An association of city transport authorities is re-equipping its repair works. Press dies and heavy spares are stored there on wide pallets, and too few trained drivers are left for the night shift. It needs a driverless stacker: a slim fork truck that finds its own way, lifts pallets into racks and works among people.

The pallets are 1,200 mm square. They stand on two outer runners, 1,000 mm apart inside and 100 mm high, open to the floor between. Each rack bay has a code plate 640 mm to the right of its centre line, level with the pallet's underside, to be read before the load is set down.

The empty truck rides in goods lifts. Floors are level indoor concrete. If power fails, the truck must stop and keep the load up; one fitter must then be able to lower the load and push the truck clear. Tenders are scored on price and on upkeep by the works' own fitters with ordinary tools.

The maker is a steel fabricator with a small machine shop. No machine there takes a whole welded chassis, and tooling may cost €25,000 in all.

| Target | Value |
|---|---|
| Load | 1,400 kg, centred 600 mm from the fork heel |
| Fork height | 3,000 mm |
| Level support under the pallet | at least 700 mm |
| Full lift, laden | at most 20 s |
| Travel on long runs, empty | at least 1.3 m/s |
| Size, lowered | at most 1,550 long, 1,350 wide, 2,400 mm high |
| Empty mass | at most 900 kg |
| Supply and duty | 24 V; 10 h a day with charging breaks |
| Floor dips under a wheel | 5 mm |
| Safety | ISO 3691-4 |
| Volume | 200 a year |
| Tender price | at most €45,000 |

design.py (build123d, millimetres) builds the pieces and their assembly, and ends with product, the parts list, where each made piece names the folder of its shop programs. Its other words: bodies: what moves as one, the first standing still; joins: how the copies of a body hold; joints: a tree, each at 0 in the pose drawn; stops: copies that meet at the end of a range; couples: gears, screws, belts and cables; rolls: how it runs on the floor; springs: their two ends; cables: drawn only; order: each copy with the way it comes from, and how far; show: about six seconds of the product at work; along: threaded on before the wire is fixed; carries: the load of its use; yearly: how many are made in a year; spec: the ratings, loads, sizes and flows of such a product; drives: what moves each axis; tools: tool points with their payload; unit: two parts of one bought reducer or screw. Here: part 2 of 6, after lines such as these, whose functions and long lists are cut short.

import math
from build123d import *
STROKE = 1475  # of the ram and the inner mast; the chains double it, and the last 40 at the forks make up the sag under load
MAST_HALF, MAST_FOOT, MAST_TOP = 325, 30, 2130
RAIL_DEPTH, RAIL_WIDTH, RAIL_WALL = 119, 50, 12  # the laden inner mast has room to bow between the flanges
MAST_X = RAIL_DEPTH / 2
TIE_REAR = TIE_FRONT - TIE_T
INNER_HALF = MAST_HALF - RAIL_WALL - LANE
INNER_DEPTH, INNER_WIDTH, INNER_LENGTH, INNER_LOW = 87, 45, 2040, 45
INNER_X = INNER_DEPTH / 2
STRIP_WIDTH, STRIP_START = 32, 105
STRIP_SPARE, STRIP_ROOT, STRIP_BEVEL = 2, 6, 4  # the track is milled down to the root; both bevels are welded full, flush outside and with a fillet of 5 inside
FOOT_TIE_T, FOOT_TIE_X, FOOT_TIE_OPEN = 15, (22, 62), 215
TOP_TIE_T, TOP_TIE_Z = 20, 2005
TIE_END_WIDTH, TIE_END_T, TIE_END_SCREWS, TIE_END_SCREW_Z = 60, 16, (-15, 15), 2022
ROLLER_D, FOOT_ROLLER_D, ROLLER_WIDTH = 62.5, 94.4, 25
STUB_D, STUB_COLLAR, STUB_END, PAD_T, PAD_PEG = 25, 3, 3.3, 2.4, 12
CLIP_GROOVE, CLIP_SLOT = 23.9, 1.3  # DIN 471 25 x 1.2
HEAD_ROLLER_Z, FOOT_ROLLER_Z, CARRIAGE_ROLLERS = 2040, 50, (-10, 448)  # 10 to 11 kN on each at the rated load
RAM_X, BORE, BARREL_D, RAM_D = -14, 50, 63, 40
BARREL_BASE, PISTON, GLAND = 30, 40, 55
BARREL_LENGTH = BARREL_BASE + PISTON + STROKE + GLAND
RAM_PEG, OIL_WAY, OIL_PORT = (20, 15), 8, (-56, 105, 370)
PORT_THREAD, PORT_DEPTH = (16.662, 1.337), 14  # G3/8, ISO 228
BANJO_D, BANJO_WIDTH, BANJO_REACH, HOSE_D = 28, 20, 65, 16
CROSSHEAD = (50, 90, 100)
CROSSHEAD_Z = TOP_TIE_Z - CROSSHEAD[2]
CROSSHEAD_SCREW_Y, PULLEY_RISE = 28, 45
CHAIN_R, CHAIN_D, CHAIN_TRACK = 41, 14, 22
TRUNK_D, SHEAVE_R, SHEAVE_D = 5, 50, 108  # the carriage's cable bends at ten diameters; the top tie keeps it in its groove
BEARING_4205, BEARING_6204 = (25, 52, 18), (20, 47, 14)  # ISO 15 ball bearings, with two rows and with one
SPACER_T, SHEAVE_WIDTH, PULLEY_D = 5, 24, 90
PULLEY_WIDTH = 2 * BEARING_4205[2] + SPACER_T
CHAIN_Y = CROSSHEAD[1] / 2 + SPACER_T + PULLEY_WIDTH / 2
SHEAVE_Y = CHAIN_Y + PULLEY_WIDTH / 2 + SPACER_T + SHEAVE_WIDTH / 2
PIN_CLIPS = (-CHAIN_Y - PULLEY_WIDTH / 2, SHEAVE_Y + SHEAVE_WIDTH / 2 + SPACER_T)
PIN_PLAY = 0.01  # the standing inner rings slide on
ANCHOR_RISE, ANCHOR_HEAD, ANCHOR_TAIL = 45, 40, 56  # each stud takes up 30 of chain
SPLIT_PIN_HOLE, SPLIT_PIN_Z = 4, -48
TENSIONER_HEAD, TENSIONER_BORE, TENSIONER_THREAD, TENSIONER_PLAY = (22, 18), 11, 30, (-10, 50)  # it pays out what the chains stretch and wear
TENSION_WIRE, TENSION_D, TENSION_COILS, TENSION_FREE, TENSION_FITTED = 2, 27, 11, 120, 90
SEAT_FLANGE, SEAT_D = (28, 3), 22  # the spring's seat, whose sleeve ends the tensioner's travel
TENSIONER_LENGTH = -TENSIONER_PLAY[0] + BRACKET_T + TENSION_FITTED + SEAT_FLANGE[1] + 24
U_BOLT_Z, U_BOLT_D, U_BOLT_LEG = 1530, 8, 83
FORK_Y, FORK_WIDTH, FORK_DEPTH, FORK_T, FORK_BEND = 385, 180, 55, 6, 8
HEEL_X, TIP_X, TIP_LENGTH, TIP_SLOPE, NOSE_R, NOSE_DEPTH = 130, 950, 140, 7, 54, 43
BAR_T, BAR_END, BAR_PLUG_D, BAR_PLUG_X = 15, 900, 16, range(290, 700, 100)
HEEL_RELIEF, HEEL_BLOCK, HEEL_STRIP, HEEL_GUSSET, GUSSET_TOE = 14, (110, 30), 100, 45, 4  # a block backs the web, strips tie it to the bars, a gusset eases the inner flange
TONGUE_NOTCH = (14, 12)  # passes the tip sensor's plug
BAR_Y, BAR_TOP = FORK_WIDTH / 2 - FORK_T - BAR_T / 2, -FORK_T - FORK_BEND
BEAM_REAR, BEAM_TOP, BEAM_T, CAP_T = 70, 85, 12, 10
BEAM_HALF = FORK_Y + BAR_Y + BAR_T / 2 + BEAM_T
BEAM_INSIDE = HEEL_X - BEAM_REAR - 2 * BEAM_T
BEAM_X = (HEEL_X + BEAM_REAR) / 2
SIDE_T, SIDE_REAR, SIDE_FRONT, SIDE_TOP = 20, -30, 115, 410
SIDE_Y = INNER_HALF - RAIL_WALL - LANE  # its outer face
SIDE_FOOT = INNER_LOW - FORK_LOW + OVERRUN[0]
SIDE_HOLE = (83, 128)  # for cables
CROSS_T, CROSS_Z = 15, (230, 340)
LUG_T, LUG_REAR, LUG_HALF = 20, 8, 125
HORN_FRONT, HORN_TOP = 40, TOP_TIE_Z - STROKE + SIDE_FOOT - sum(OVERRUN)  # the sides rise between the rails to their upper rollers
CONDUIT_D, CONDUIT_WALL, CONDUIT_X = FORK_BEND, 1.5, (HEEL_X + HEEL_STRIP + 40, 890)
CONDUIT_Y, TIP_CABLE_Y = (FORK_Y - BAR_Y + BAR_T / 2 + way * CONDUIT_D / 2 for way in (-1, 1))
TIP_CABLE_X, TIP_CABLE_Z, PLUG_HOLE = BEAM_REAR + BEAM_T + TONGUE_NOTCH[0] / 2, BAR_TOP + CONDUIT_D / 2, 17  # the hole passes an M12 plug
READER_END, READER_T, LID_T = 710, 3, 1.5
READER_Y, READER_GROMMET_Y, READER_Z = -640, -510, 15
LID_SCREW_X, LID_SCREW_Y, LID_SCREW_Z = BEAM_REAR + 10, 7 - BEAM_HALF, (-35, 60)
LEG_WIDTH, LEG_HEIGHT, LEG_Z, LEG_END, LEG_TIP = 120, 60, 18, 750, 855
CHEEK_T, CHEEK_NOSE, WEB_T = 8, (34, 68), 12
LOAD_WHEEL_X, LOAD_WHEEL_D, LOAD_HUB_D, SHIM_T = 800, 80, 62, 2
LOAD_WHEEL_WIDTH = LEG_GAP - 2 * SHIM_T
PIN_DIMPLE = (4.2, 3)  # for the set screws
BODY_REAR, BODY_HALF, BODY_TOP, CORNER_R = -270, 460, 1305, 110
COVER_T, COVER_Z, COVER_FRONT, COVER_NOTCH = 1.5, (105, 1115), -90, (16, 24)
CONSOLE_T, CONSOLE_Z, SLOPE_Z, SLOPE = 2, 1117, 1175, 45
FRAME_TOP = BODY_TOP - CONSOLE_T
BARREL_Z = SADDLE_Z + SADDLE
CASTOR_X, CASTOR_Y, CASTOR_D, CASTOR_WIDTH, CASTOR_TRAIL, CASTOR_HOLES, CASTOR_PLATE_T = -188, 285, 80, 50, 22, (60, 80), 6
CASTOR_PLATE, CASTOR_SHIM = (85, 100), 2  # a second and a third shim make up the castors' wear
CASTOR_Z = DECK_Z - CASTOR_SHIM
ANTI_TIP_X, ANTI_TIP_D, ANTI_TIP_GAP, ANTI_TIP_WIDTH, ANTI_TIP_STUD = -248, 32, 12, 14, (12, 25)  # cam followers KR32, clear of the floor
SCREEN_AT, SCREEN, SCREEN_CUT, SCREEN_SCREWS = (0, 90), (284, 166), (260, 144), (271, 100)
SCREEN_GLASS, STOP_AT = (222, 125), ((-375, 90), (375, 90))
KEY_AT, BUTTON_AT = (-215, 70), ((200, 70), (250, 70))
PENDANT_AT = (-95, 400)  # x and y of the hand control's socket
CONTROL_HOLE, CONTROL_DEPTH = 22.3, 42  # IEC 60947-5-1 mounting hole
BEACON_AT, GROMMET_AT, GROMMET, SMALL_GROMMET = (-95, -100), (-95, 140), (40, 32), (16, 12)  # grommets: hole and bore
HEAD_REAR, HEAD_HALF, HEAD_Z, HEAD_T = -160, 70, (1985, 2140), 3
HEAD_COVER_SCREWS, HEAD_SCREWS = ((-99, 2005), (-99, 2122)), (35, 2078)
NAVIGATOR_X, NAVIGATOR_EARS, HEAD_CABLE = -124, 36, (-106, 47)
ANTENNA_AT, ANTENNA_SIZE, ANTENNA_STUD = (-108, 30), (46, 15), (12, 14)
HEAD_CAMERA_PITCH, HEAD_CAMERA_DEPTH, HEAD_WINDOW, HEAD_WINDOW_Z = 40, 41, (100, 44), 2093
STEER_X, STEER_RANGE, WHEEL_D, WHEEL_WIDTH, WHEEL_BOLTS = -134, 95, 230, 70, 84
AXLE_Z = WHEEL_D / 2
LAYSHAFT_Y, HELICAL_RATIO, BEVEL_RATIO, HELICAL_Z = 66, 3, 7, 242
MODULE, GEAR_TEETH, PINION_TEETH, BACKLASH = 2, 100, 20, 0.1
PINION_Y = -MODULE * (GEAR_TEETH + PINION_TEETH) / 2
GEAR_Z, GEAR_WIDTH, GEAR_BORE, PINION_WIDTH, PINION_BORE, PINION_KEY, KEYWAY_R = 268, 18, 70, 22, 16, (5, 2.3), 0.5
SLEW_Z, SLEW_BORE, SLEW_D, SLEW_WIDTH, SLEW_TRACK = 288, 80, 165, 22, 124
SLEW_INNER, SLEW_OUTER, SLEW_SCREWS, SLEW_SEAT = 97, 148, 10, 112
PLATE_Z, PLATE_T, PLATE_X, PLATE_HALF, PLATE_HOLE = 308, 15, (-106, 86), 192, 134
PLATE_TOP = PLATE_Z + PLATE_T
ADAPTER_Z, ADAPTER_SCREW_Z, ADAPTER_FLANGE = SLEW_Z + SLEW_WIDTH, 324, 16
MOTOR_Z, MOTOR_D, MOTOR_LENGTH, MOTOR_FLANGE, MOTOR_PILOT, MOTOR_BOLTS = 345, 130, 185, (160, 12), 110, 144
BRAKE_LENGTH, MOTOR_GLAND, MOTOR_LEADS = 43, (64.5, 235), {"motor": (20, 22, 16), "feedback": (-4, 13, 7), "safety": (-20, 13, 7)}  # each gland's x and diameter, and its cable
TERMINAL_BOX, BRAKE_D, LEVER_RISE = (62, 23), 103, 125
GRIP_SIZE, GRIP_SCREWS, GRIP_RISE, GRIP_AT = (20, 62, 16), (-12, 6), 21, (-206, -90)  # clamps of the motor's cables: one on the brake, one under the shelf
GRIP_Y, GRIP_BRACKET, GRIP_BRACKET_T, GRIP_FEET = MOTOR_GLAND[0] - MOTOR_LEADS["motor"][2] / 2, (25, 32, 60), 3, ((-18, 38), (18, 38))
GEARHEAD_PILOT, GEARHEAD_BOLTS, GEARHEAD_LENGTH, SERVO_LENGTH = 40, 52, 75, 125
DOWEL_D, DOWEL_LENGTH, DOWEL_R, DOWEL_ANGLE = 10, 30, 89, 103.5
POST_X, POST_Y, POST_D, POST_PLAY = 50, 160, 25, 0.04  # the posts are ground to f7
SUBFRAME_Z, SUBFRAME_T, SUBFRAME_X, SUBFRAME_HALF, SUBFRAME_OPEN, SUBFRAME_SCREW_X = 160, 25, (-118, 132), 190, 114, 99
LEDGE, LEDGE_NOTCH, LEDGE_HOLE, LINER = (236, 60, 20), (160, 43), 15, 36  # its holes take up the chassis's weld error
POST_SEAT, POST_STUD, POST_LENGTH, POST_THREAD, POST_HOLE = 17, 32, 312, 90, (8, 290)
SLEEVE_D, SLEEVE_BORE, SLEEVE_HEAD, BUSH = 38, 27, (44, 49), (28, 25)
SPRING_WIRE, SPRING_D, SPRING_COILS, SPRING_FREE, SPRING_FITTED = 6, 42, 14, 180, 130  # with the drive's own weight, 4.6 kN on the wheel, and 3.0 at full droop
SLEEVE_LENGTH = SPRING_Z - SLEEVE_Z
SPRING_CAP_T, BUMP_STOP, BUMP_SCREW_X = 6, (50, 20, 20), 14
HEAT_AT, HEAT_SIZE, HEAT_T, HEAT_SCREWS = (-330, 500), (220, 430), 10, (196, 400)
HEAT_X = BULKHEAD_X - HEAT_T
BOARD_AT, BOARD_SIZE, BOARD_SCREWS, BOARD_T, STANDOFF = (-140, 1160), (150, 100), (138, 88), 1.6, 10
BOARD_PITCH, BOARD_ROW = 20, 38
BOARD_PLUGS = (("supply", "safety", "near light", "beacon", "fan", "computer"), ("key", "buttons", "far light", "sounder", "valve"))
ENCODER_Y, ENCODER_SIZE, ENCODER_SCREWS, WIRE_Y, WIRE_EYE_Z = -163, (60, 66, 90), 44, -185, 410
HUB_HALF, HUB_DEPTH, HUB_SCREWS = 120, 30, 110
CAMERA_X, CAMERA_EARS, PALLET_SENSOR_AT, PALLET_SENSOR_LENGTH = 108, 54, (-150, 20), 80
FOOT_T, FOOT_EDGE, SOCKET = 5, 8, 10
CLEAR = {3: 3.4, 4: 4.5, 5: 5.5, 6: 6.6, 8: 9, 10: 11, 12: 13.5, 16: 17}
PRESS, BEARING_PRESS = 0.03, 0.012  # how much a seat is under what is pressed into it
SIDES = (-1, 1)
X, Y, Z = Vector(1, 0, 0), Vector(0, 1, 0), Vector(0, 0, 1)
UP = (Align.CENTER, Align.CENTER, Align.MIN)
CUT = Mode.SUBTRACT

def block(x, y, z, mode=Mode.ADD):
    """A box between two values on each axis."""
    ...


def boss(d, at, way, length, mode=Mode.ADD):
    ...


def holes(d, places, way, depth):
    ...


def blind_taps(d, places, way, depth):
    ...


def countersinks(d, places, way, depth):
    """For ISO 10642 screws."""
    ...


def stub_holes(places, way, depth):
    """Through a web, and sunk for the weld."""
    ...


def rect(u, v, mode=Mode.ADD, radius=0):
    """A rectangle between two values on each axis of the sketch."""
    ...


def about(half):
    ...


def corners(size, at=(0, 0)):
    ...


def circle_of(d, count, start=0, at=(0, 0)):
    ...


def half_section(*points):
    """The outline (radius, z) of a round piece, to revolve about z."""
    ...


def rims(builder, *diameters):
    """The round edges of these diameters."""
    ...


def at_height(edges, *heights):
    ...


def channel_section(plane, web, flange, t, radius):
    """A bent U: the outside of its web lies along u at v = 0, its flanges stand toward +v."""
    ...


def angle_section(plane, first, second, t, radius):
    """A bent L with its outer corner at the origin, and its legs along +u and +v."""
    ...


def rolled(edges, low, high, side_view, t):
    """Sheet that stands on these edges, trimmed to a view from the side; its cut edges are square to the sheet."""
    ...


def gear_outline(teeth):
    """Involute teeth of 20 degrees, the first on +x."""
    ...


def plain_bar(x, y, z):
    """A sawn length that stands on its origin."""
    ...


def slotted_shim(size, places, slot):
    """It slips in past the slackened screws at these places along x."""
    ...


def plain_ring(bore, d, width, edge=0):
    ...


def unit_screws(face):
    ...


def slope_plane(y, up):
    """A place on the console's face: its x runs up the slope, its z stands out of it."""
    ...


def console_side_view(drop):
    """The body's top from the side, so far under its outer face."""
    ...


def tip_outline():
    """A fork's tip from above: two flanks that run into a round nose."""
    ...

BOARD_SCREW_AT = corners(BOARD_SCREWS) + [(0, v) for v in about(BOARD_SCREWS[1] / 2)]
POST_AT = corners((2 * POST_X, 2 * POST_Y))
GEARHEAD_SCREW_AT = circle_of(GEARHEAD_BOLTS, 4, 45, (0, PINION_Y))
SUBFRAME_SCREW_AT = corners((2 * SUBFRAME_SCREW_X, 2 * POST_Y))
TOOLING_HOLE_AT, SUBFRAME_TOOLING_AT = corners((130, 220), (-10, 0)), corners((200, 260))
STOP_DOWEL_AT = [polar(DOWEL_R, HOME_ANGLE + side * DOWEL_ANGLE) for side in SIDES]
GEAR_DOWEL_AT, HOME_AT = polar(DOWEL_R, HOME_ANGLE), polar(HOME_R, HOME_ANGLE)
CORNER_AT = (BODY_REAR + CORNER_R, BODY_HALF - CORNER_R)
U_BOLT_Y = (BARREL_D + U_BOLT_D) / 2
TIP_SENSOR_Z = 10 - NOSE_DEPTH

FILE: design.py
def make_console_top():
    face = slope_plane(0, 0)
    start, reach = CONSOLE_T * math.tan(math.radians(SLOPE)), CORNER_R / math.cos(math.radians(SLOPE))
    with BuildPart() as top:
        extrude(console_side_view(0), BODY_HALF, both=True)
        extrude(console_side_view(CONSOLE_T), BODY_HALF, both=True, mode=CUT)
        with BuildSketch(face):  # its lower edge follows the band round the corners
            rect((-CORNER_R, reach - start), about(2 * BODY_HALF))
            rect((-start, reach), about(CORNER_AT[1]), CUT)
            with Locations(*[(reach - start, side * CORNER_AT[1]) for side in SIDES]):
                Ellipse(reach, CORNER_R, mode=CUT)
        extrude(amount=20, both=True, mode=CUT)
        block((-MAST_X, MAST_X), about(MAST_HALF + 1), (SLOPE_Z, BODY_TOP), CUT)
        with BuildSketch(face):
            with Locations(SCREEN_AT[::-1]):
                RectangleRounded(*SCREEN_CUT[::-1], 3)
                with GridLocations(*SCREEN_SCREWS[::-1], 2, 2):
                    Circle(CLEAR[3] / 2)
            with Locations(*[at[::-1] for at in (*STOP_AT, KEY_AT, *BUTTON_AT)]):
                Circle(CONTROL_HOLE / 2)
        extrude(amount=-CONSOLE_T, mode=CUT)
        holes(CONTROL_HOLE, [(*at, BODY_TOP) for at in (BEACON_AT, PENDANT_AT)], -Z, CONSOLE_T)
        holes(GROMMET[0], [(*GROMMET_AT, BODY_TOP)], -Z, CONSOLE_T)
        block((GROMMET_AT[0], 0), [GROMMET_AT[1] + y for y in about(GROMMET[1] / 2 + 1)], (FRAME_TOP, BODY_TOP), CUT)  # the console slides off the mast's leads
    return top.part


def make_head_bracket():
    """About the middle of its back, which lies on the head tie."""
    height, width, depth = HEAD_Z[1] - HEAD_Z[0], 2 * (HEAD_HALF - COVER_T), TIE_REAR - HEAD_REAR - COVER_T - 0.5
    middle, bend = sum(HEAD_Z) / 2, 3 * HEAD_T
    with BuildPart() as bracket:
        extrude(channel_section(Plane((0, 0, 0), x_dir=Z, z_dir=-Y), height, depth, HEAD_T, HEAD_T), width / 2 - bend, both=True)
        extrude(channel_section(Plane((0, 0, 0), x_dir=Y, z_dir=Z), width, 24, HEAD_T, HEAD_T), height / 2 - bend, both=True)
        holes(CLEAR[6], [(0, side * HEAD_SCREWS[0], HEAD_SCREWS[1] - middle) for side in SIDES], -X, HEAD_T)
        holes(3, [(x - TIE_REAR, -width / 2, z - middle) for x, z in HEAD_COVER_SCREWS], Y, width)
        x = NAVIGATOR_X - TIE_REAR
        holes(50, [(x, 0, -height / 2)], Z, HEAD_T)
        holes(SMALL_GROMMET[0], [(HEAD_CABLE[0] - TIE_REAR, HEAD_CABLE[1], -height / 2)], Z, HEAD_T)
        holes(ANTENNA_STUD[0] + 0.5, [(ANTENNA_AT[0] - TIE_REAR, ANTENNA_AT[1], height / 2)], -Z, HEAD_T)
        holes(CLEAR[4], [(x - 12, side * NAVIGATOR_EARS, -height / 2) for side in SIDES], Z, height)
    return bracket.part


def make_head_cover():
    """About the middle of its rear face."""
    middle = sum(HEAD_Z) / 2
    with BuildPart() as cover:
        extrude(channel_section(Plane((0, 0, 0), x_dir=-Y, z_dir=Z), 2 * HEAD_HALF, TIE_REAR - HEAD_REAR - 1, COVER_T, COVER_T), (HEAD_Z[1] - HEAD_Z[0]) / 2, both=True)
        holes(CLEAR[3], [(x - HEAD_REAR, -HEAD_HALF, z - middle) for x, z in HEAD_COVER_SCREWS], Y, 2 * HEAD_HALF)
        with BuildSketch(Plane.YZ):  # the obstacle camera looks through it
            with Locations((0, HEAD_WINDOW_Z - middle)):
                RectangleRounded(*HEAD_WINDOW, 6)
        extrude(amount=COVER_T, mode=CUT)
    return cover.part


# ---------------------------------------------------------------- inner mast and crosshead

def make_inner_rail():
    with BuildPart() as rail:
        with BuildSketch():
            rect(about(INNER_X), (0, INNER_WIDTH))
            rect(about(INNER_X - RAIL_WALL), (RAIL_WALL, INNER_WIDTH), CUT)
        extrude(amount=INNER_LENGTH)
        stub_holes([(0, RAIL_WALL, FOOT_ROLLER_Z)], -Y, RAIL_WALL)
        countersinks(10, [(x, 0, TIE_END_SCREW_Z) for x in TIE_END_SCREWS], Y, RAIL_WALL)
    return rail.part


def make_rail_strip():
    """About its middle, with its track toward +x and its root toward -y."""
    with BuildPart() as strip:
        with BuildSketch() as section:
            Rectangle(RAIL_WALL, STRIP_WIDTH)
            rect((0, RAIL_WALL / 2 + STRIP_SPARE), (-STRIP_WIDTH / 2, STRIP_ROOT - STRIP_WIDTH / 2))
            chamfer(section.vertices().group_by(Axis.Y)[0], STRIP_BEVEL)
        extrude(amount=(INNER_LENGTH - STRIP_START) / 2, both=True)
    return strip.part


def make_foot_tie():
    """Passes in front of the drive and the cylinder, and catches the carriage if its chains are slack."""
    with BuildPart() as tie:
        with BuildSketch() as outline:
            rect((-INNER_X, INNER_X), about(INNER_HALF))
            rect(FOOT_TIE_X, about(INNER_HALF - RAIL_WALL - 2))
            rect((-MAST_X - 20, FOOT_TIE_X[0]), about(FOOT_TIE_OPEN), CUT, 10)
        extrude(outline.sketch, -FOOT_TIE_T, dir=Z)
    return tie.part


def make_top_tie():
    with BuildPart() as tie:
        with BuildSketch():
            rect(about(INNER_X), about(SIDE_Y))
            rect(about(TIE_END_WIDTH / 2), about(INNER_HALF - RAIL_WALL - TIE_END_T))
        extrude(amount=TOP_TIE_T)
        holes(CLEAR[12], [(RAM_X, side * CROSSHEAD_SCREW_Y, 0) for side in SIDES], Z, TOP_TIE_T)
    return tie.part


def make_top_tie_end():
    with BuildPart() as end:
        Box(TIE_END_WIDTH, TIE_END_T, INNER_LENGTH - TOP_TIE_Z, align=UP)
        holes(10, [(x, -TIE_END_T / 2, TIE_END_SCREW_Z - TOP_TIE_Z) for x in TIE_END_SCREWS], Y, TIE_END_T)
    return end.part


def make_crosshead():
    deep, wide, high = CROSSHEAD
    with BuildPart() as head:
        Box(*CROSSHEAD, align=UP)
        holes(STUB_D, [(0, -wide / 2, PULLEY_RISE)], Y, wide)
        holes(RAM_PEG[0], [(0, 0, 0)], Z, RAM_PEG[1] + 3)
        blind_taps(12, [(0, side * CROSSHEAD_SCREW_Y, high) for side in SIDES], -Z, 24)
        holes(8, [(0, 0, z) for z in (RAM_PEG[1] / 2 + 1, PULLEY_RISE)], X, deep / 2)  # set screws on the ram's peg and on the pin
    return head.part


def make_pulley_pin():
    low, high = PIN_CLIPS[0] - STUB_END - 1, PIN_CLIPS[1] + STUB_END + 1
    with BuildPart() as pin:
        boss(STUB_D - PIN_PLAY, (0, 0, low), Z, high - low)
        chamfer(rims(pin, STUB_D - PIN_PLAY), 1)
        for z in (PIN_CLIPS[0] - CLIP_SLOT, PIN_CLIPS[1]):
            revolve(half_section((CLIP_GROOVE / 2, z), (STUB_D, z), (STUB_D, z + CLIP_SLOT), (CLIP_GROOVE / 2, z + CLIP_SLOT)), Axis.Z, mode=CUT)
    return pin.part


def bearing_hub(d, width, bearing, shoulder):
    """A ring with a bearing seat in each end."""
    with BuildPart() as hub:
        Cylinder(d / 2, width)
        Hole(shoulder / 2)
        for side in SIDES:
            holes(bearing[1] - BEARING_PRESS, [(0, 0, side * width / 2)], -side * Z, bearing[2])
        chamfer(at_height(rims(hub, d, bearing[1] - BEARING_PRESS), *about(width / 2)), 0.8)
    return hub.part


def make_chain_pulley():
    tread, half = CHAIN_R - CHAIN_D / 2, CHAIN_TRACK / 2
    with BuildPart() as pulley:
        add(bearing_hub(PULLEY_D, PULLEY_WIDTH, BEARING_4205, 46))
        revolve(half_section((tread, -half), (PULLEY_D, -half), (PULLEY_D, half), (tread, half)), Axis.Z, mode=CUT)  # for a leaf chain BL444
    return pulley.part


def make_cable_sheave():
    with BuildPart() as sheave:
        Cylinder(SHEAVE_D / 2, SHEAVE_WIDTH - 0.4)
        Hole(STUB_D / 2 + 0.1)
        chamfer(rims(sheave, SHEAVE_D, STUB_D + 0.2), 0.8)
        with BuildSketch(Plane.XZ):
            with Locations((SHEAVE_R - TRUNK_D / 2 + 15, 0)):
                SlotOverall(30, TRUNK_D + 1)
        revolve(axis=Axis.Z, mode=CUT)
    return sheave.part


def make_cable_tensioner():
    """A hollow stud that holds the cable in its gland, and that a spring draws down; from under its head."""
    d, height = TENSIONER_HEAD
    with BuildPart() as tensioner:
        Cylinder(d / 2, height, align=UP)
        boss(16, (0, 0, 0), -Z, TENSIONER_LENGTH)  # M16 at its end
        chamfer(at_height(rims(tensioner, d, 16), height, -TENSIONER_LENGTH), 1)
        Hole(TENSIONER_BORE / 2)
        holes(16, [(0, 0, height)], -Z, 9)  # M16 x 1.5 for the gland
        holes(14.5, [(0, 0, height)], -Z, 13)
    return tensioner.part


def make_tension_spring():
    return plain_ring(TENSION_D - 2 * TENSION_WIRE, TENSION_D, TENSION_FITTED)


def make_tensioner_seat():
    """From the face that the spring stands on."""
    height = TENSION_FITTED - TENSIONER_PLAY[1]
    with BuildPart() as seat:
        Cylinder(SEAT_D / 2, height, align=UP)
        boss(SEAT_FLANGE[0], (0, 0, 0), -Z, SEAT_FLANGE[1])
        Hole(16.5 / 2)
        chamfer(at_height(rims(seat, SEAT_D, SEAT_FLANGE[0]), height, -SEAT_FLANGE[1]), 0.5)
    return seat.part


def make_pulley_spacer():
    return plain_ring(STUB_D + 0.2, 32, SPACER_T, 0.3)


def make_u_bolt():
    """About the cylinder's axis."""
    with BuildPart() as bolt:
        with BuildLine() as path:
            Line((-U_BOLT_LEG, -U_BOLT_Y), (0, -U_BOLT_Y))
            CenterArc((0, 0), U_BOLT_Y, -90, 180)
            Line((0, U_BOLT_Y), (-U_BOLT_LEG, U_BOLT_Y))
        with BuildSketch(Plane((-U_BOLT_LEG, -U_BOLT_Y, 0), z_dir=X)):
            Circle(U_BOLT_D / 2)
        sweep(path=path.wire())
    return bolt.part


# ---------------------------------------------------------------- carriage

def make_carriage_side():
    with BuildPart() as side:
        with BuildSketch(Plane.XZ):
            Polygon((SIDE_REAR, SIDE_FOOT), (BEAM_REAR, SIDE_FOOT), (BEAM_REAR, BEAM_TOP), (SIDE_FRONT, BEAM_TOP), (SIDE_FRONT, SIDE_TOP - 60),
                    (SIDE_FRONT - 23, SIDE_TOP), (HORN_FRONT, SIDE_TOP), (HORN_FRONT, HORN_TOP), (SIDE_REAR, HORN_TOP), align=None)
            with Locations(SIDE_HOLE):
                Circle(16, mode=CUT)
        extrude(amount=SIDE_T / 2, both=True)
        holes(STUB_D, [(0, -SIDE_T / 2, z) for z in CARRIAGE_ROLLERS], Y, SIDE_T)  # reamed H7
        holes(6, [(RAM_X, -SIDE_T / 2, WIRE_EYE_Z)], Y, SIDE_T)  # for the draw wire's eye
    return side.part


def beam_plate():
    """Front and back of the carriage's beam, notched over the forks' tongues and bars."""
    with BuildPart() as plate:
        with BuildSketch(Plane.YZ):
            rect(about(BEAM_HALF), (-FORK_DEPTH, BEAM_TOP - CAP_T))
            with GridLocations(2 * FORK_Y, 0, 2, 1):
                rect(about(BAR_Y + BAR_T / 2), (-FORK_DEPTH, 0), CUT)
        extrude(amount=BEAM_T)
    return plate.part


def make_beam_back():
    with BuildPart() as back:
        add(beam_plate())
        holes(12, [(0, *PALLET_SENSOR_AT)], X, BEAM_T)  # M12 x 1 for the pallet sensor
        blind_taps(3, [(0, LID_SCREW_Y, z) for z in LID_SCREW_Z], X, 8)
    return back.part


def make_beam_front():
    with BuildPart() as front:
        add(beam_plate())
        holes(CLEAR[12], [(0, *PALLET_SENSOR_AT)], X, BEAM_T)  # the pallet sensor looks through it
    return front.part


def make_beam_cap():
    with BuildPart() as cap:
        Box(HEEL_X - BEAM_REAR, 2 * BEAM_HALF, CAP_T, align=UP)
        holes(PLUG_HOLE, [(TIP_CABLE_X + 2 - BEAM_X, side * (TIP_CABLE_Y + CONDUIT_D / 2), 0) for side in SIDES], Z, CAP_T)
    return cap.part


def make_beam_sole():
    return plain_bar(BEAM_INSIDE, 2 * (FORK_Y - BAR_Y) - BAR_T, CAP_T)


def make_beam_end():
    return plain_bar(BEAM_INSIDE, BEAM_T, FORK_DEPTH + BEAM_TOP - CAP_T)


def make_chain_lug():
    with BuildPart() as lug:
        with BuildSketch():
            rect((LUG_REAR, HEEL_X), about(LUG_HALF))
            with Locations((RAM_X, 0)):
                Circle(BARREL_D / 2 + 16, mode=CUT)
        extrude(amount=LUG_T)
        holes(CLEAR[16], [(RAM_X + CHAIN_R, side * CHAIN_Y, 0) for side in SIDES], Z, LUG_T)
        holes(16, [(RAM_X + SHEAVE_R, SHEAVE_Y, 0)], Z, LUG_T)  # M16 x 1.5 for the cable gland
        holes(4, [(CAMERA_X, side * CAMERA_EARS, 0) for side in SIDES], Z, LUG_T)
    return lug.part


def make_carriage_cross_plate():
    height = CROSS_Z[1] - CROSS_Z[0]
    with BuildPart() as plate:
        block((0, CROSS_T), about(SIDE_Y - SIDE_T), about(height / 2))
        holes(5, [(0, side * HUB_SCREWS, 0) for side in SIDES], X, CROSS_T)
    return plate.part


def make_fork():
    """Its web runs on through the beam as a tongue, which is welded to both bars and both plates; the weld's toe on its top face is ground smooth."""
    half, (long, deep) = BAR_Y - BAR_T / 2, TONGUE_NOTCH
    with BuildPart() as fork:
        extrude(channel_section(Plane((0, 0, 0), x_dir=-Y, z_dir=X), FORK_WIDTH, FORK_DEPTH, FORK_T, FORK_BEND), TIP_X - HEEL_X, dir=X)
        with BuildSketch():
            rect((BEAM_REAR - HEEL_X, 0), about(half))
            with Locations(*[(TIP_CABLE_X - HEEL_X, y) for y in about(half)]):
                SlotOverall(2 * deep, long, rotation=90, mode=CUT)
        extrude(amount=-FORK_T)
    return fork.part


def make_fork_bar():
    """Stiffens the fork: it is plug-welded to the flange and seamed along its lower edge, and its heel stands between the beam's plates."""
    with BuildPart() as bar:
        with BuildSketch(Plane.XZ):
            Polygon((BEAM_REAR, -FORK_DEPTH), (BAR_END - 200, -FORK_DEPTH), (BAR_END, BAR_TOP - 22), (BAR_END, BAR_TOP), (HEEL_X, BAR_TOP), (HEEL_X, 0), (BEAM_REAR, 0), align=None)
            rect((BEAM_REAR + BEAM_T, HEEL_X - BEAM_T), (0, BEAM_TOP - CAP_T))
            with Locations((HEEL_X - BEAM_T, HEEL_RELIEF)):  # eases the corner behind the front plate's weld
                Circle(HEEL_RELIEF, mode=CUT)
            with Locations(*[(x, (BAR_TOP - FORK_DEPTH) / 2) for x in BAR_PLUG_X]):
                Circle(BAR_PLUG_D / 2, mode=CUT)
        extrude(amount=BAR_T / 2, both=True)
    return bar.part


def make_heel_block():
    """Lies on the fork's tongue, and ties it to both plates of the beam."""
    return plain_bar(BEAM_INSIDE, *HEEL_BLOCK)


def make_heel_strip():
    """Fills the slot over a fork bar at the heel, and is welded along the bar and the web."""
    return plain_bar(HEEL_STRIP, FORK_BEND, FORK_BEND)


def make_heel_gusset():
    """Lies level with the beam's sole, in the corner between the front plate and the fork's inner flange; its welds are ground to run out at the toes."""
    with BuildPart() as gusset:
        with BuildSketch():
            rect((0, HEEL_GUSSET), (0, HEEL_GUSSET))
            with Locations((HEEL_GUSSET, HEEL_GUSSET)):
                Circle(HEEL_GUSSET - GUSSET_TOE, mode=CUT)
        extrude(amount=CAP_T)
    return gusset.part


def make_fork_conduit():
    """Lies in the slot over a fork bar; the tip sensor's lead goes in through its slit, plugs and all."""
    with BuildPart() as conduit:
        with BuildSketch():
            Circle(CONDUIT_D / 2)
            Circle(CONDUIT_D / 2 - CONDUIT_WALL, mode=CUT)
            rect((0, CONDUIT_D), about(0.25), CUT)
        extrude(amount=CONDUIT_X[1] - CONDUIT_X[0])
    return conduit.part


def make_fork_tip():
    with BuildPart() as tip:
        with BuildSketch():
            with BuildLine():
                add(tip_outline())
                Line((0, -FORK_WIDTH / 2), (0, FORK_WIDTH / 2))
            make_face()
        extrude(amount=-FORK_T)
    return tip.part


def make_fork_nose():
    """Stands upright under the sloping tip; its ends meet the fork's flanges in a V for the butt weld."""
    flank = tip_outline()[0] % 0
    start, slope = FORK_T * abs(flank.Y), math.radians(TIP_SLOPE)
    top = lambda x: (x, -FORK_T * math.cos(slope) - x * math.tan(slope))
    foot = lambda x: (x, -FORK_DEPTH + x * (FORK_DEPTH - NOSE_DEPTH) / TIP_LENGTH)
    with BuildSketch(Plane.XZ) as view:
        Polygon(top(start), foot(start), foot(TIP_LENGTH + 5), top(TIP_LENGTH + 5), align=None)
    with BuildPart() as nose:
        add(rolled(tip_outline(), -FORK_DEPTH, 0, view.sketch, FORK_T))
        holes(8, [(TIP_LENGTH, 0, TIP_SENSOR_Z)], -X, 2 * FORK_T)  # M8 x 1 for the tip sensor, which looks level
    return nose.part


def make_reader_box():
    """Carries on the beam to the near side; from the middle of its front edge at the beam."""
    length, height, depth, bend = READER_END - BEAM_HALF - LID_T, BEAM_TOP + FORK_DEPTH, HEEL_X - BEAM_REAR, 2.5 * READER_T
    with BuildPart() as box:
        extrude(channel_section(Plane((0, 0, 0), x_dir=Z, z_dir=-Y), height, depth, READER_T, READER_T), length - bend, dir=-Y)
        extrude(angle_section(Plane((0, -length, 0), x_dir=Y, z_dir=Z), length, depth - 2, READER_T, READER_T), height / 2 - bend, both=True)
        holes(3, [(LID_SCREW_X - HEEL_X, -length, z - READER_Z) for z in LID_SCREW_Z], Y, READER_T)
        holes(36, [(0, READER_Y + BEAM_HALF, 0)], -X, READER_T)  # the reader looks through it
        holes(CLEAR[4], [(0, READER_Y + BEAM_HALF, side * 30) for side in SIDES], -X, READER_T)
        holes(SMALL_GROMMET[0], [(-depth / 2, READER_GROMMET_Y + BEAM_HALF, height / 2)], -Z, READER_T)
    return box.part


def make_reader_lid():
    """About its outer corner, level with the top of the forks."""
    with BuildPart() as lid:
        extrude(angle_section(Plane.XY.offset(-FORK_DEPTH), HEEL_X - BEAM_REAR - 4, READER_END + LID_SCREW_Y + 7, LID_T, LID_T), BEAM_TOP + FORK_DEPTH, dir=Z)
        holes(CLEAR[3], [(LID_SCREW_X - BEAM_REAR + LID_T, 0, z) for z in LID_SCREW_Z], Y, LID_T)
        holes(CLEAR[3], [(0, READER_END + LID_SCREW_Y, z) for z in LID_SCREW_Z], X, LID_T)
    return lid.part


# ---------------------------------------------------------------- wheels, steering and suspension

def make_load_hub():
    return bearing_hub(LOAD_HUB_D, LOAD_WHEEL_WIDTH, BEARING_6204, 41)


def make_load_pin():
    d = BEARING_6204[0] - PIN_PLAY
    with BuildPart() as pin:
        Cylinder(d / 2, LEG_WIDTH)
        chamfer(rims(pin, d), 0.5)
        holes(PIN_DIMPLE[0], [(0, d / 2, z) for z in about((LEG_WIDTH - CHEEK_T) / 2)], -Y, PIN_DIMPLE[1])
    return pin.part


def make_load_spacer():
    return plain_ring(BEARING_6204[0] + 0.2, 27, LOAD_WHEEL_WIDTH - 2 * BEARING_6204[2], 0.3)


def make_drive_plate():
    with BuildPart() as plate:
        with BuildSketch():
            rect(PLATE_X, about(PLATE_HALF), radius=12)
            Circle(PLATE_HOLE / 2, mode=CUT)
            with Locations(*POST_AT):
                Circle(SLEEVE_D / 2, mode=CUT)
        extrude(amount=PLATE_T)
        holes(SLEW_D + 0.1, [(0, 0, 0)], Z, ADAPTER_Z - PLATE_Z)  # centres the slewing ring
        holes(GEARHEAD_PILOT + 0.05, [(0, PINION_Y, 0)], Z, PLATE_T)
        holes(5, circle_of(SLEW_OUTER, SLEW_SCREWS, 18), Z, PLATE_T)
        holes(CLEAR[5], GEARHEAD_SCREW_AT + TOOLING_HOLE_AT, Z, PLATE_T)
        holes(DOWEL_D - PRESS, STOP_DOWEL_AT, Z, PLATE_T)
        holes(8, [HOME_AT], Z, PLATE_T)  # M8 x 1 for the home switch
    return plate.part


def make_subframe():
    """Holds the four posts true to one another, and is open to the rear for the wheel."""
    with BuildPart() as frame:
        with BuildSketch():
            rect(SUBFRAME_X, about(SUBFRAME_HALF), radius=12)
            Circle(SUBFRAME_OPEN, mode=CUT)
            rect((SUBFRAME_X[0], 0), about(SUBFRAME_OPEN), CUT)
        extrude(amount=SUBFRAME_T)
        holes(CLEAR[16], POST_AT, Z, SUBFRAME_T)
        holes(POST_D, [(x, y, SUBFRAME_T) for x, y in POST_AT], -Z, POST_SEAT)
        holes(12, SUBFRAME_SCREW_AT, Z, SUBFRAME_T)
        holes(CLEAR[5], SUBFRAME_TOOLING_AT, Z, SUBFRAME_T)
    return frame.part

def make_subframe_shim():
    """Fills the gap over a ledge, so that the screws don't twist the subframe."""
    return slotted_shim((LINER, LINER), (0,), CLEAR[12])


def make_guide_sleeve():
    """Hangs through the drive plate, so that its lower bush lies near the floor, where the wheel pushes."""
    with BuildPart() as sleeve:
        Cylinder(SLEEVE_D / 2 - 0.15, SLEEVE_LENGTH, align=UP)
        boss(SLEEVE_HEAD[0], (0, 0, SLEEVE_LENGTH), -Z, SLEEVE_HEAD[1])
        Hole(SLEEVE_BORE / 2)
        holes(BUSH[0], [(0, 0, 0), (0, 0, SLEEVE_LENGTH - BUSH[1] - 1)], Z, BUSH[1] + 1)
        chamfer(at_height(rims(sleeve, SLEEVE_HEAD[0], SLEEVE_D - 0.3, BUSH[0]), 0, SLEEVE_LENGTH), 0.5)
    return sleeve.part


def make_guide_post():
    top = POST_LENGTH + POST_THREAD
    with BuildPart() as post:
        Cylinder((POST_D - POST_PLAY) / 2, POST_LENGTH, align=UP)
        boss(16, (0, 0, -POST_STUD), Z, POST_STUD + top)  # M16 at both ends
        chamfer(at_height(rims(post, 16), -POST_STUD, top), 1.5)
        chamfer(rims(post, POST_D - POST_PLAY), 0.5)
        holes(POST_HOLE[0], [(-POST_D / 2, 0, POST_HOLE[1])], X, POST_D)  # a tommy bar holds it while its nut is turned
    return post.part


def make_suspension_spring():
    return plain_ring(SPRING_D - 2 * SPRING_WIRE, SPRING_D, SPRING_FITTED)


def make_spring_cap():
    pilot = SPRING_D - 2 * SPRING_WIRE - 1
    with BuildPart() as cap:
        Cylinder(SLEEVE_HEAD[0] / 2, SPRING_CAP_T, align=UP)
        boss(pilot, (0, 0, 0), -Z, 10)
        Hole(16.5 / 2)
        chamfer(at_height(rims(cap, SLEEVE_HEAD[0], pilot, 16.5), SPRING_CAP_T, -10), 0.8)
    return cap.part


def make_bump_stop():
    with BuildPart() as stop:
        block(about(BUMP_STOP[0] / 2), (-BUMP_STOP[1], 0), about(BUMP_STOP[2] / 2))
        holes(8, [(side * BUMP_SCREW_X, 0, 0) for side in SIDES], -Y, BUMP_STOP[1])
    return stop.part


def make_steering_gear():
    height = SLEW_Z - GEAR_Z
    with BuildPart() as gear:
        extrude(gear_outline(GEAR_TEETH), GEAR_WIDTH, dir=Z)
        Cylinder(SLEW_SEAT / 2, height, align=UP)
        Cylinder(SLEW_BORE / 2 - 0.02, height + 4, align=UP)  # centres it in the slewing ring
        Hole(GEAR_BORE / 2)
        chamfer(at_height(rims(gear, GEAR_BORE, SLEW_BORE - 0.04), 0, height + 4), 0.8)
        holes(CLEAR[5], circle_of(SLEW_INNER, SLEW_SCREWS), Z, height)
        holes(DOWEL_D - PRESS, [GEAR_DOWEL_AT], Z, GEAR_WIDTH)
    return gear.part


def make_steering_pinion():
    with BuildPart() as pinion:
        extrude(gear_outline(PINION_TEETH), PINION_WIDTH, dir=Z)
        Hole(PINION_BORE / 2)
        chamfer(rims(pinion, PINION_BORE), 0.5)
        with BuildSketch():  # DIN 6885 key 5 x 5
            rect(about(PINION_BORE / 2 + PINION_KEY[1]), about(PINION_KEY[0] / 2), radius=KEYWAY_R)
            rect((-PINION_BORE, 0), about(PINION_BORE), CUT)
        extrude(amount=PINION_WIDTH, mode=CUT)
    return pinion.part


def make_motor_adapter():
    height = MOTOR_Z - ADAPTER_Z
    with BuildPart() as adapter:
        boss(SLEW_BORE - 0.04, (0, 0, 0), -Z, 4)
        Cylinder(SLEW_SEAT / 2, height, align=UP)
        boss(MOTOR_FLANGE[0], (0, 0, height), -Z, ADAPTER_FLANGE)
        Hole(30)
        holes(MOTOR_PILOT, [(0, 0, height)], -Z, 4)
        chamfer(at_height(rims(adapter, MOTOR_FLANGE[0], MOTOR_PILOT, SLEW_BORE - 0.04), height, -4), 0.8)
        holes(CLEAR[5], circle_of(SLEW_INNER, SLEW_SCREWS), Z, height)
        holes(9.5, [(x, y, ADAPTER_SCREW_Z - ADAPTER_Z) for x, y in circle_of(SLEW_INNER, SLEW_SCREWS)], Z, height)
        holes(8, [(x, y, height) for x, y in circle_of(MOTOR_BOLTS, 4, 45)], -Z, ADAPTER_FLANGE)
    return adapter.part


# ---------------------------------------------------------------- electrics that the shop makes

def make_heat_plate():
    with BuildPart() as plate:
        with BuildSketch(Plane.YZ):
            RectangleRounded(*HEAT_SIZE, 6)
        extrude(amount=HEAT_T)
        holes(CLEAR[6], [(0, y, z) for y, z in corners(HEAT_SCREWS)], X, HEAT_T)
        holes(5, [(0, y - HEAT_AT[0], z - HEAT_AT[1]) for y, z in unit_screws(HEAT_X)], X, HEAT_T)
    return plate.part


def make_cable_bracket():
    """Stands on the brake, and carries the clamp over the motor's glands; about its outer corner."""
    foot, upright, wide = GRIP_BRACKET
    with BuildPart() as bracket:
        extrude(angle_section(Plane((0, 0, 0), x_dir=-Y, z_dir=-X), foot, upright, GRIP_BRACKET_T, GRIP_BRACKET_T), wide / 2, both=True)
        holes(CLEAR[4], [(x, y - GRIP_Y, 0) for x, y in GRIP_FEET], Z, GRIP_BRACKET_T)
        holes(4, [(x, 0, GRIP_RISE) for x in GRIP_SCREWS], -Y, GRIP_BRACKET_T)
    return bracket.part


def board_plug(name):
    """Where a plug stands on the I/O board."""
    row = next(k for k, names in enumerate(BOARD_PLUGS) if name in names)
    return (2.5 - row - BOARD_PLUGS[row].index(name)) * BOARD_PITCH, BOARD_ROW * (1 - 2 * row)


def make_io_board():
    with BuildPart() as board:
        with BuildSketch():
            RectangleRounded(*BOARD_SIZE, 3)
            with Locations(*BOARD_SCREW_AT):
                Circle(1.6, mode=CUT)
        extrude(amount=BOARD_T)
    return board.part


# ---------------------------------------------------------------- bought: drive unit

def make_drive_wheel():
    """About its axle, with its web at z = 0 to 10."""
    with BuildPart() as wheel:
        Cylinder(90, WHEEL_WIDTH)
        holes(160, [(0, 0, 10)], Z, WHEEL_WIDTH)
        holes(160, [(0, 0, 0)], -Z, WHEEL_WIDTH)
        Hole(25)
        holes(CLEAR[10], circle_of(WHEEL_BOLTS, 5), Z, 10)
    return wheel.part


def tyre(bore, d, width, edge):
    with BuildPart() as band:
        Cylinder(d / 2, width)
        fillet(rims(band, d), edge)
        Hole(bore / 2)
    return band.part


def make_drive_tyre():
    return tyre(180, WHEEL_D, WHEEL_WIDTH, 8)


def make_load_tyre():
    return tyre(LOAD_HUB_D, LOAD_WHEEL_D, LOAD_WHEEL_WIDTH, 3)


def make_gearbox_housing():
    """About the middle of the wheel."""
    top, gears = GEAR_Z - AXLE_Z, HELICAL_Z - AXLE_Z
    with BuildPart() as housing:
        with BuildSketch(Plane.XY.offset(gears - 6)):
            Circle(SLEW_SEAT / 2)
            with Locations((0, LAYSHAFT_Y)):
                Circle(SLEW_SEAT / 2)
            rect(about(SLEW_SEAT / 2), (0, LAYSHAFT_Y))
        extrude(amount=top - gears + 6)
        boss(GEAR_BORE - 0.04, (0, 0, top), Z, 5)
        block(about(34), (42, 96), (0, gears))
        boss(134, (0, 42, 0), Y, 54)
        boss(78, (0, 14, 0), Y, 28)
        holes(120, [(0, 47, 0)], Y, 28)  # the rooms of the gears, in oil
        holes(62, [(0, 14, 0)], Y, 78)
        holes(30, [(0, LAYSHAFT_Y, 40)], Z, gears - 40)
        holes(102, [(0, LAYSHAFT_Y, gears - 1)], Z, 14)
        holes(36, [(0, 0, gears - 1)], Z, top)
        holes(5, [(x, y, top) for x, y in circle_of(SLEW_INNER, SLEW_SCREWS)], -Z, 11)
    return housing.part


def make_gearbox_axle():
    """Wheel flange, shaft and crown wheel, along z from the flange's face."""
    with BuildPart() as axle:
        boss(49.9, (0, 0, 0), -Z, 8)
        Cylinder(54, 12, align=UP)
        Cylinder(17.5, 91, align=UP)
        boss(112, (0, 0, 49), Z, 8)
        holes(10, circle_of(WHEEL_BOLTS, 5), Z, 12)
    return axle.part


def make_axle_bearing():
    return plain_ring(35.05, 62, 17, 1)


def make_axle_seal():
    return plain_ring(31.6, 62, 7, 0.5)  # its lip is drawn relaxed


def make_gearbox_layshaft():
    """Helical wheel and bevel pinion, from the wheel's underside."""
    with BuildPart() as shaft:
        Cylinder(LAYSHAFT_Y * HELICAL_RATIO / (HELICAL_RATIO + 1) - 0.2, 12, align=UP)
        boss(29.9, (0, 0, 0), -Z, 60)
        boss(16, (0, 0, 0), -Z, HELICAL_Z - AXLE_Z - 42)
    return shaft.part


def keyed_shaft(d, key, low, high, mode=Mode.ADD):
    boss(d, (0, 0, low), Z, high - low, mode)
    block((0, d / 2 + 0.4 * key), about(key / 2), (low, high), mode)


def make_gearbox_input():
    """Helical pinion, and the socket for the motor's shaft."""
    length = MOTOR_Z - HELICAL_Z - 8
    with BuildPart() as shaft:
        Cylinder(LAYSHAFT_Y / (HELICAL_RATIO + 1) - 0.2, 14, align=UP)
        boss(35.9, (0, 0, 14), Z, length - 14)
        keyed_shaft(19.02, 6, length - 32, length, CUT)
        holes(11, [(0, 0, 0)], Z, length - 42)
        Hole(CLEAR[6] / 2)
    return shaft.part


def make_traction_motor():
    """From its flange's face."""
    with BuildPart() as motor:
        Cylinder(MOTOR_FLANGE[0] / 2, MOTOR_FLANGE[1], align=UP)
        boss(MOTOR_PILOT - 0.04, (0, 0, 0), -Z, 3)
        Cylinder(MOTOR_D / 2, MOTOR_LENGTH, align=UP)
        chamfer(at_height(rims(motor, MOTOR_D), MOTOR_LENGTH), 4)
        with BuildSketch(Plane.XY.offset(MOTOR_LENGTH - 20)):  # terminal box
            with Locations((0, MOTOR_GLAND[0])):
                RectangleRounded(*TERMINAL_BOX, 8)
        extrude(amount=MOTOR_GLAND[1] - SOCKET - MOTOR_LENGTH + 20)
        for x, d, _ in MOTOR_LEADS.values():
            boss(d, (x, *MOTOR_GLAND), -Z, SOCKET)
        holes(MOTOR_D - 12, [(0, 0, 20)], Z, MOTOR_LENGTH - 40)
        holes(47, [(0, 0, 6), (0, 0, MOTOR_LENGTH - 20)], Z, 14)
        Hole(12)
        holes(CLEAR[8], circle_of(MOTOR_BOLTS, 4, 45), Z, MOTOR_FLANGE[1])
    return motor.part


def make_traction_stator():
    return plain_ring(71, MOTOR_D - 12, 115, 3)


def make_traction_rotor():
    with BuildPart() as rotor:
        keyed_shaft(19, 6, -40, -3)
        boss(19.95, (0, 0, -3), Z, MOTOR_LENGTH + BRAKE_LENGTH + 33)
        boss(70, (0, 0, 40), Z, 105)
        boss(10, (0, 0, MOTOR_LENGTH), Z, 2 * BRAKE_LENGTH + 18)
        holes(6, [(0, 0, -40)], Z, 16)
    return rotor.part


def make_motor_bearing():
    return plain_ring(*BEARING_6204, 1)


def make_brake_body():
    """Two stages, each with its own disc, springs and coil."""
    with BuildPart() as brake:
        Cylinder(BRAKE_D / 2, 2 * BRAKE_LENGTH, align=UP)
        chamfer(at_height(rims(brake, BRAKE_D), 2 * BRAKE_LENGTH), 1)
        holes(84, [(0, 0, 7 + k * BRAKE_LENGTH) for k in (0, 1)], Z, 7.2)
        Hole(15.5)
        for side in SIDES:
            holes(8, [(side * BRAKE_D / 2, 0, BRAKE_LENGTH)], -side * X, 10)
        holes(4, [(x, y, 2 * BRAKE_LENGTH) for x, y in GRIP_FEET], -Z, 10)
    return brake.part


def make_brake_lever():
    """The hand release of both stages, as it lies with the brake on; from the brake's foot."""
    inner = BRAKE_D / 2 + 2
    with BuildPart() as lever:
        with BuildSketch(Plane.XY.offset(BRAKE_LENGTH)):
            Circle(inner + 5)
            Circle(inner, mode=CUT)
            rect(about(BRAKE_D), (8, BRAKE_D), CUT)
            rect(about(8), (-inner - 16, -inner))
        extrude(amount=8, both=True)
        for side in SIDES:
            boss(8, (side * (inner + 2), 0, BRAKE_LENGTH), -side * X, 13)
        boss(10, (0, -inner - 8, BRAKE_LENGTH), Z, LEVER_RISE - BRAKE_LENGTH)
        boss(20, (0, -inner - 8, LEVER_RISE), -Z, 30)
        fillet(rims(lever, 20), 4)
    return lever.part


def make_brake_disc():
    with BuildPart() as disc:
        Cylinder(40, 7, align=UP)
        Cylinder(15, 20, align=UP)
        Hole(19.95 / 2)
    return disc.part


def make_motor_encoder():
    with BuildPart() as encoder:
        Cylinder(29, 25, align=UP)
        fillet(at_height(rims(encoder, 58), 25), 3)
        holes(10.1, [(0, 0, 0)], Z, 20)
    return encoder.part


def make_slewing_outer_ring():
    r, v, c = SLEW_TRACK / 2 + 0.25, 6.2, SLEW_WIDTH / 2
    with BuildPart() as ring:
        revolve(half_section((r, 0), (SLEW_D / 2, 0), (SLEW_D / 2, SLEW_WIDTH), (r, SLEW_WIDTH), (r, c + v), (r + v, c), (r, c - v)), Axis.Z)
        chamfer(rims(ring, SLEW_D), 1)
        holes(CLEAR[5], circle_of(SLEW_OUTER, SLEW_SCREWS, 18), Z, SLEW_WIDTH)
        holes(9.5, circle_of(SLEW_OUTER, SLEW_SCREWS, 18), Z, 5.4)
    return ring.part


def make_slewing_inner_ring():
    r, v, c = SLEW_TRACK / 2, 6.2, SLEW_WIDTH / 2
    with BuildPart() as ring:  # the ridge is the row of crossed rollers
        revolve(half_section((SLEW_BORE / 2, 0), (r - 0.25, 0), (r - 0.25, c - v), (r, c - v), (r + v, c), (r, c + v),
                             (r - 0.25, c + v), (r - 0.25, SLEW_WIDTH), (SLEW_BORE / 2, SLEW_WIDTH)), Axis.Z)
        chamfer(rims(ring, SLEW_BORE), 1)
        holes(CLEAR[5], circle_of(SLEW_INNER, SLEW_SCREWS), Z, SLEW_WIDTH)
    return ring.part


def make_steering_gearhead():
    with BuildPart() as gearhead:
        Cylinder(31, GEARHEAD_LENGTH, align=UP)
        chamfer(rims(gearhead, 62), 1)
        boss(GEARHEAD_PILOT, (0, 0, 0), -Z, 3)
        holes(20.05, [(0, 0, -3)], Z, 28)
        holes(5, circle_of(GEARHEAD_BOLTS, 4, 45), Z, 12)
    return gearhead.part


def make_steering_servo():
    with BuildPart() as servo:
        with BuildSketch():
            RectangleRounded(60, 60, 10)
        extrude(amount=SERVO_LENGTH - 25)
        Cylinder(27, SERVO_LENGTH, align=UP)  # absolute encoder
        boss(16, (0, 0, SERVO_LENGTH), Z, SOCKET)
    return servo.part


def make_steering_shaft():
    """From the gearhead's face."""
    shoulder = SLEW_Z - PLATE_TOP
    with BuildPart() as shaft:
        boss(20, (0, 0, shoulder), Z, 24 - shoulder)
        keyed_shaft(PINION_BORE, PINION_KEY[0], shoulder - PINION_WIDTH + 0.5, shoulder)
        holes(6, [(0, 0, shoulder - PINION_WIDTH)], Z, 17)
    return shaft.part


def make_castor_plate():
    with BuildPart() as plate:
        with BuildSketch():
            RectangleRounded(*CASTOR_PLATE, 8)
        extrude(amount=-CASTOR_PLATE_T)
        boss(70, (0, 0, 0), -Z, 16)
        boss(20, (0, 0, -16), -Z, 6)
        holes(CLEAR[8], corners(CASTOR_HOLES), -Z, CASTOR_PLATE_T)
    return plate.part


def make_castor_fork():
    axle, half = (-CASTOR_TRAIL, CASTOR_D / 2 - CASTOR_Z), CASTOR_WIDTH / 2 + 2
    with BuildPart() as fork:
        with BuildSketch(Plane.XZ):
            Polygon((-34, -16), (axle[0] - 14, axle[1]), (axle[0] + 12, axle[1] - 7), (34, -36), (34, -16), align=None)
            with Locations(axle):
                Circle(14)
        extrude(amount=half + 6, both=True)
        block(about(60), about(half), (-CASTOR_Z, -26), CUT)
        holes(20.1, [(0, 0, -16)], -Z, 6)
        boss(12, (axle[0], -half - 10, axle[1]), Y, 2 * half + 20)
    return fork.part


def make_castor_wheel():
    return tyre(12.05, CASTOR_D, CASTOR_WIDTH, 5)


def make_anti_tip_stud():
    """From the face that it is bolted to; its thread is M12 x 1.5."""
    d, length = ANTI_TIP_STUD
    with BuildPart() as stud:
        Cylinder(12, ANTI_TIP_WIDTH + 1.6, align=UP)
        boss(d, (0, 0, 0), -Z, length)
        chamfer(stud.edges().group_by(Axis.Z)[0], 1)
        revolve(half_section((9, 0.6), (12, 0.6), (12, ANTI_TIP_WIDTH + 0.7), (9, ANTI_TIP_WIDTH + 0.7)), Axis.Z, mode=CUT)
        with BuildSketch(Plane.XY.offset(ANTI_TIP_WIDTH + 1.6)):
            RegularPolygon(3, 6, major_radius=False)
        extrude(amount=-5, mode=CUT)
    return stud.part


def make_anti_tip_roller():
    return plain_ring(18.05, ANTI_TIP_D, ANTI_TIP_WIDTH, 0.6)


# ---------------------------------------------------------------- bought: lift

def make_cylinder_barrel():
    x, y, z = OIL_PORT[0] - RAM_X, OIL_PORT[1], OIL_PORT[2] - BARREL_Z
    with BuildPart() as barrel:
        Cylinder(BARREL_D / 2, BARREL_LENGTH, align=UP)
        boss(70, (0, 0, BARREL_LENGTH), -Z, GLAND)
        chamfer(rims(barrel, 70), 2)
        boss(20, (0, 0, z), Y, y)
        block(about(14), (y - 30, y + 14), (z - 14, z + 14))  # hose-burst valve
        boss(24, (0, y, z), -X, -x)
        holes(BORE, [(0, 0, BARREL_BASE)], Z, PISTON + STROKE)
        holes(RAM_D + 0.1, [(0, 0, BARREL_LENGTH)], -Z, GLAND)
        holes(10, [(0, 0, 0)], Z, 24)
        holes(PORT_THREAD[0], [(x, y, z)], X, PORT_DEPTH)
        holes(OIL_WAY + 1, [(x, y, z)], X, OIL_WAY - x)
        holes(OIL_WAY, [(0, y, z)], -Y, y - 10)
        holes(OIL_WAY - 1, [(0, 16, z)], Z, BARREL_BASE - z)
    return barrel.part


def make_ram():
    """From the underside of its piston."""
    length = INNER_LOW + CROSSHEAD_Z - BARREL_Z - BARREL_BASE
    with BuildPart() as ram:
        Cylinder(BORE / 2 - 0.05, PISTON, align=UP)
        Cylinder(RAM_D / 2, length, align=UP)
        boss(RAM_PEG[0] - 0.05, (0, 0, length), Z, RAM_PEG[1])
        chamfer(ram.edges().group_by(Axis.Z)[-1], 1)
    return ram.part


def make_chain_anchor():
    """From the face that it is bolted to."""
    with BuildPart() as anchor:
        boss(16, (0, 0, ANCHOR_RISE), -Z, ANCHOR_RISE + ANCHOR_TAIL)
        holes(SPLIT_PIN_HOLE, [(-8, 0, SPLIT_PIN_Z)], X, 16)
        block(about(9), about(13), (ANCHOR_RISE, ANCHOR_RISE + ANCHOR_HEAD))
        chamfer(anchor.edges().filter_by(Axis.Y).group_by(Axis.Z)[-1], 5)
        block(about(9), about(8), (ANCHOR_RISE + ANCHOR_HEAD - 18, ANCHOR_RISE + ANCHOR_HEAD), CUT)
        boss(5, (0, -15, ANCHOR_RISE + ANCHOR_HEAD - 8), Y, 30)
    return anchor.part


def make_hose_end():
    """A banjo with its ferrule along x; from the port's face."""
    middle = BANJO_WIDTH / 2
    with BuildPart() as end:
        Cylinder(BANJO_D / 2, BANJO_WIDTH, align=UP)
        boss(14, (0, 0, middle), X, BANJO_REACH)
        boss(BANJO_WIDTH, (BANJO_REACH, 0, middle), -X, 32)
        Hole(PORT_THREAD[0] / 2 + 0.05)
        holes(23, [(0, 0, middle - 5)], Z, 10)
        holes(OIL_WAY, [(0, 0, middle)], X, BANJO_REACH)
    return end.part


def make_banjo_bolt():
    """From the port's face; the bonded seals are left out."""
    tip = 2 - PORT_DEPTH
    with BuildPart() as bolt:
        with BuildSketch(Plane.XY.offset(BANJO_WIDTH)):
            RegularPolygon(11, 6, major_radius=False)
        extrude(amount=8)
        boss(PORT_THREAD[0], (0, 0, tip), Z, BANJO_WIDTH - tip)
        holes(OIL_WAY + 1, [(0, 0, tip)], Z, BANJO_WIDTH / 2 + OIL_WAY / 2 + 1 - tip)
        holes(OIL_WAY, [(-BANJO_D / 2, 0, BANJO_WIDTH / 2)], X, BANJO_D)
    return bolt.part


def make_guide_bush():
    return plain_ring(POST_D + 0.03, BUSH[0] + 0.03, BUSH[1], 0.3)  # its bore closes to 25 in the H7 seat


def make_roller_inner_ring():
    return plain_ring(STUB_D, 36, ROLLER_WIDTH, 0.6)


def roller_ring(d):
    with BuildPart() as ring:
        Cylinder(d / 2, ROLLER_WIDTH, align=UP)
        fillet(rims(ring, d), 2)
        Hole(18.05)
    return ring.part
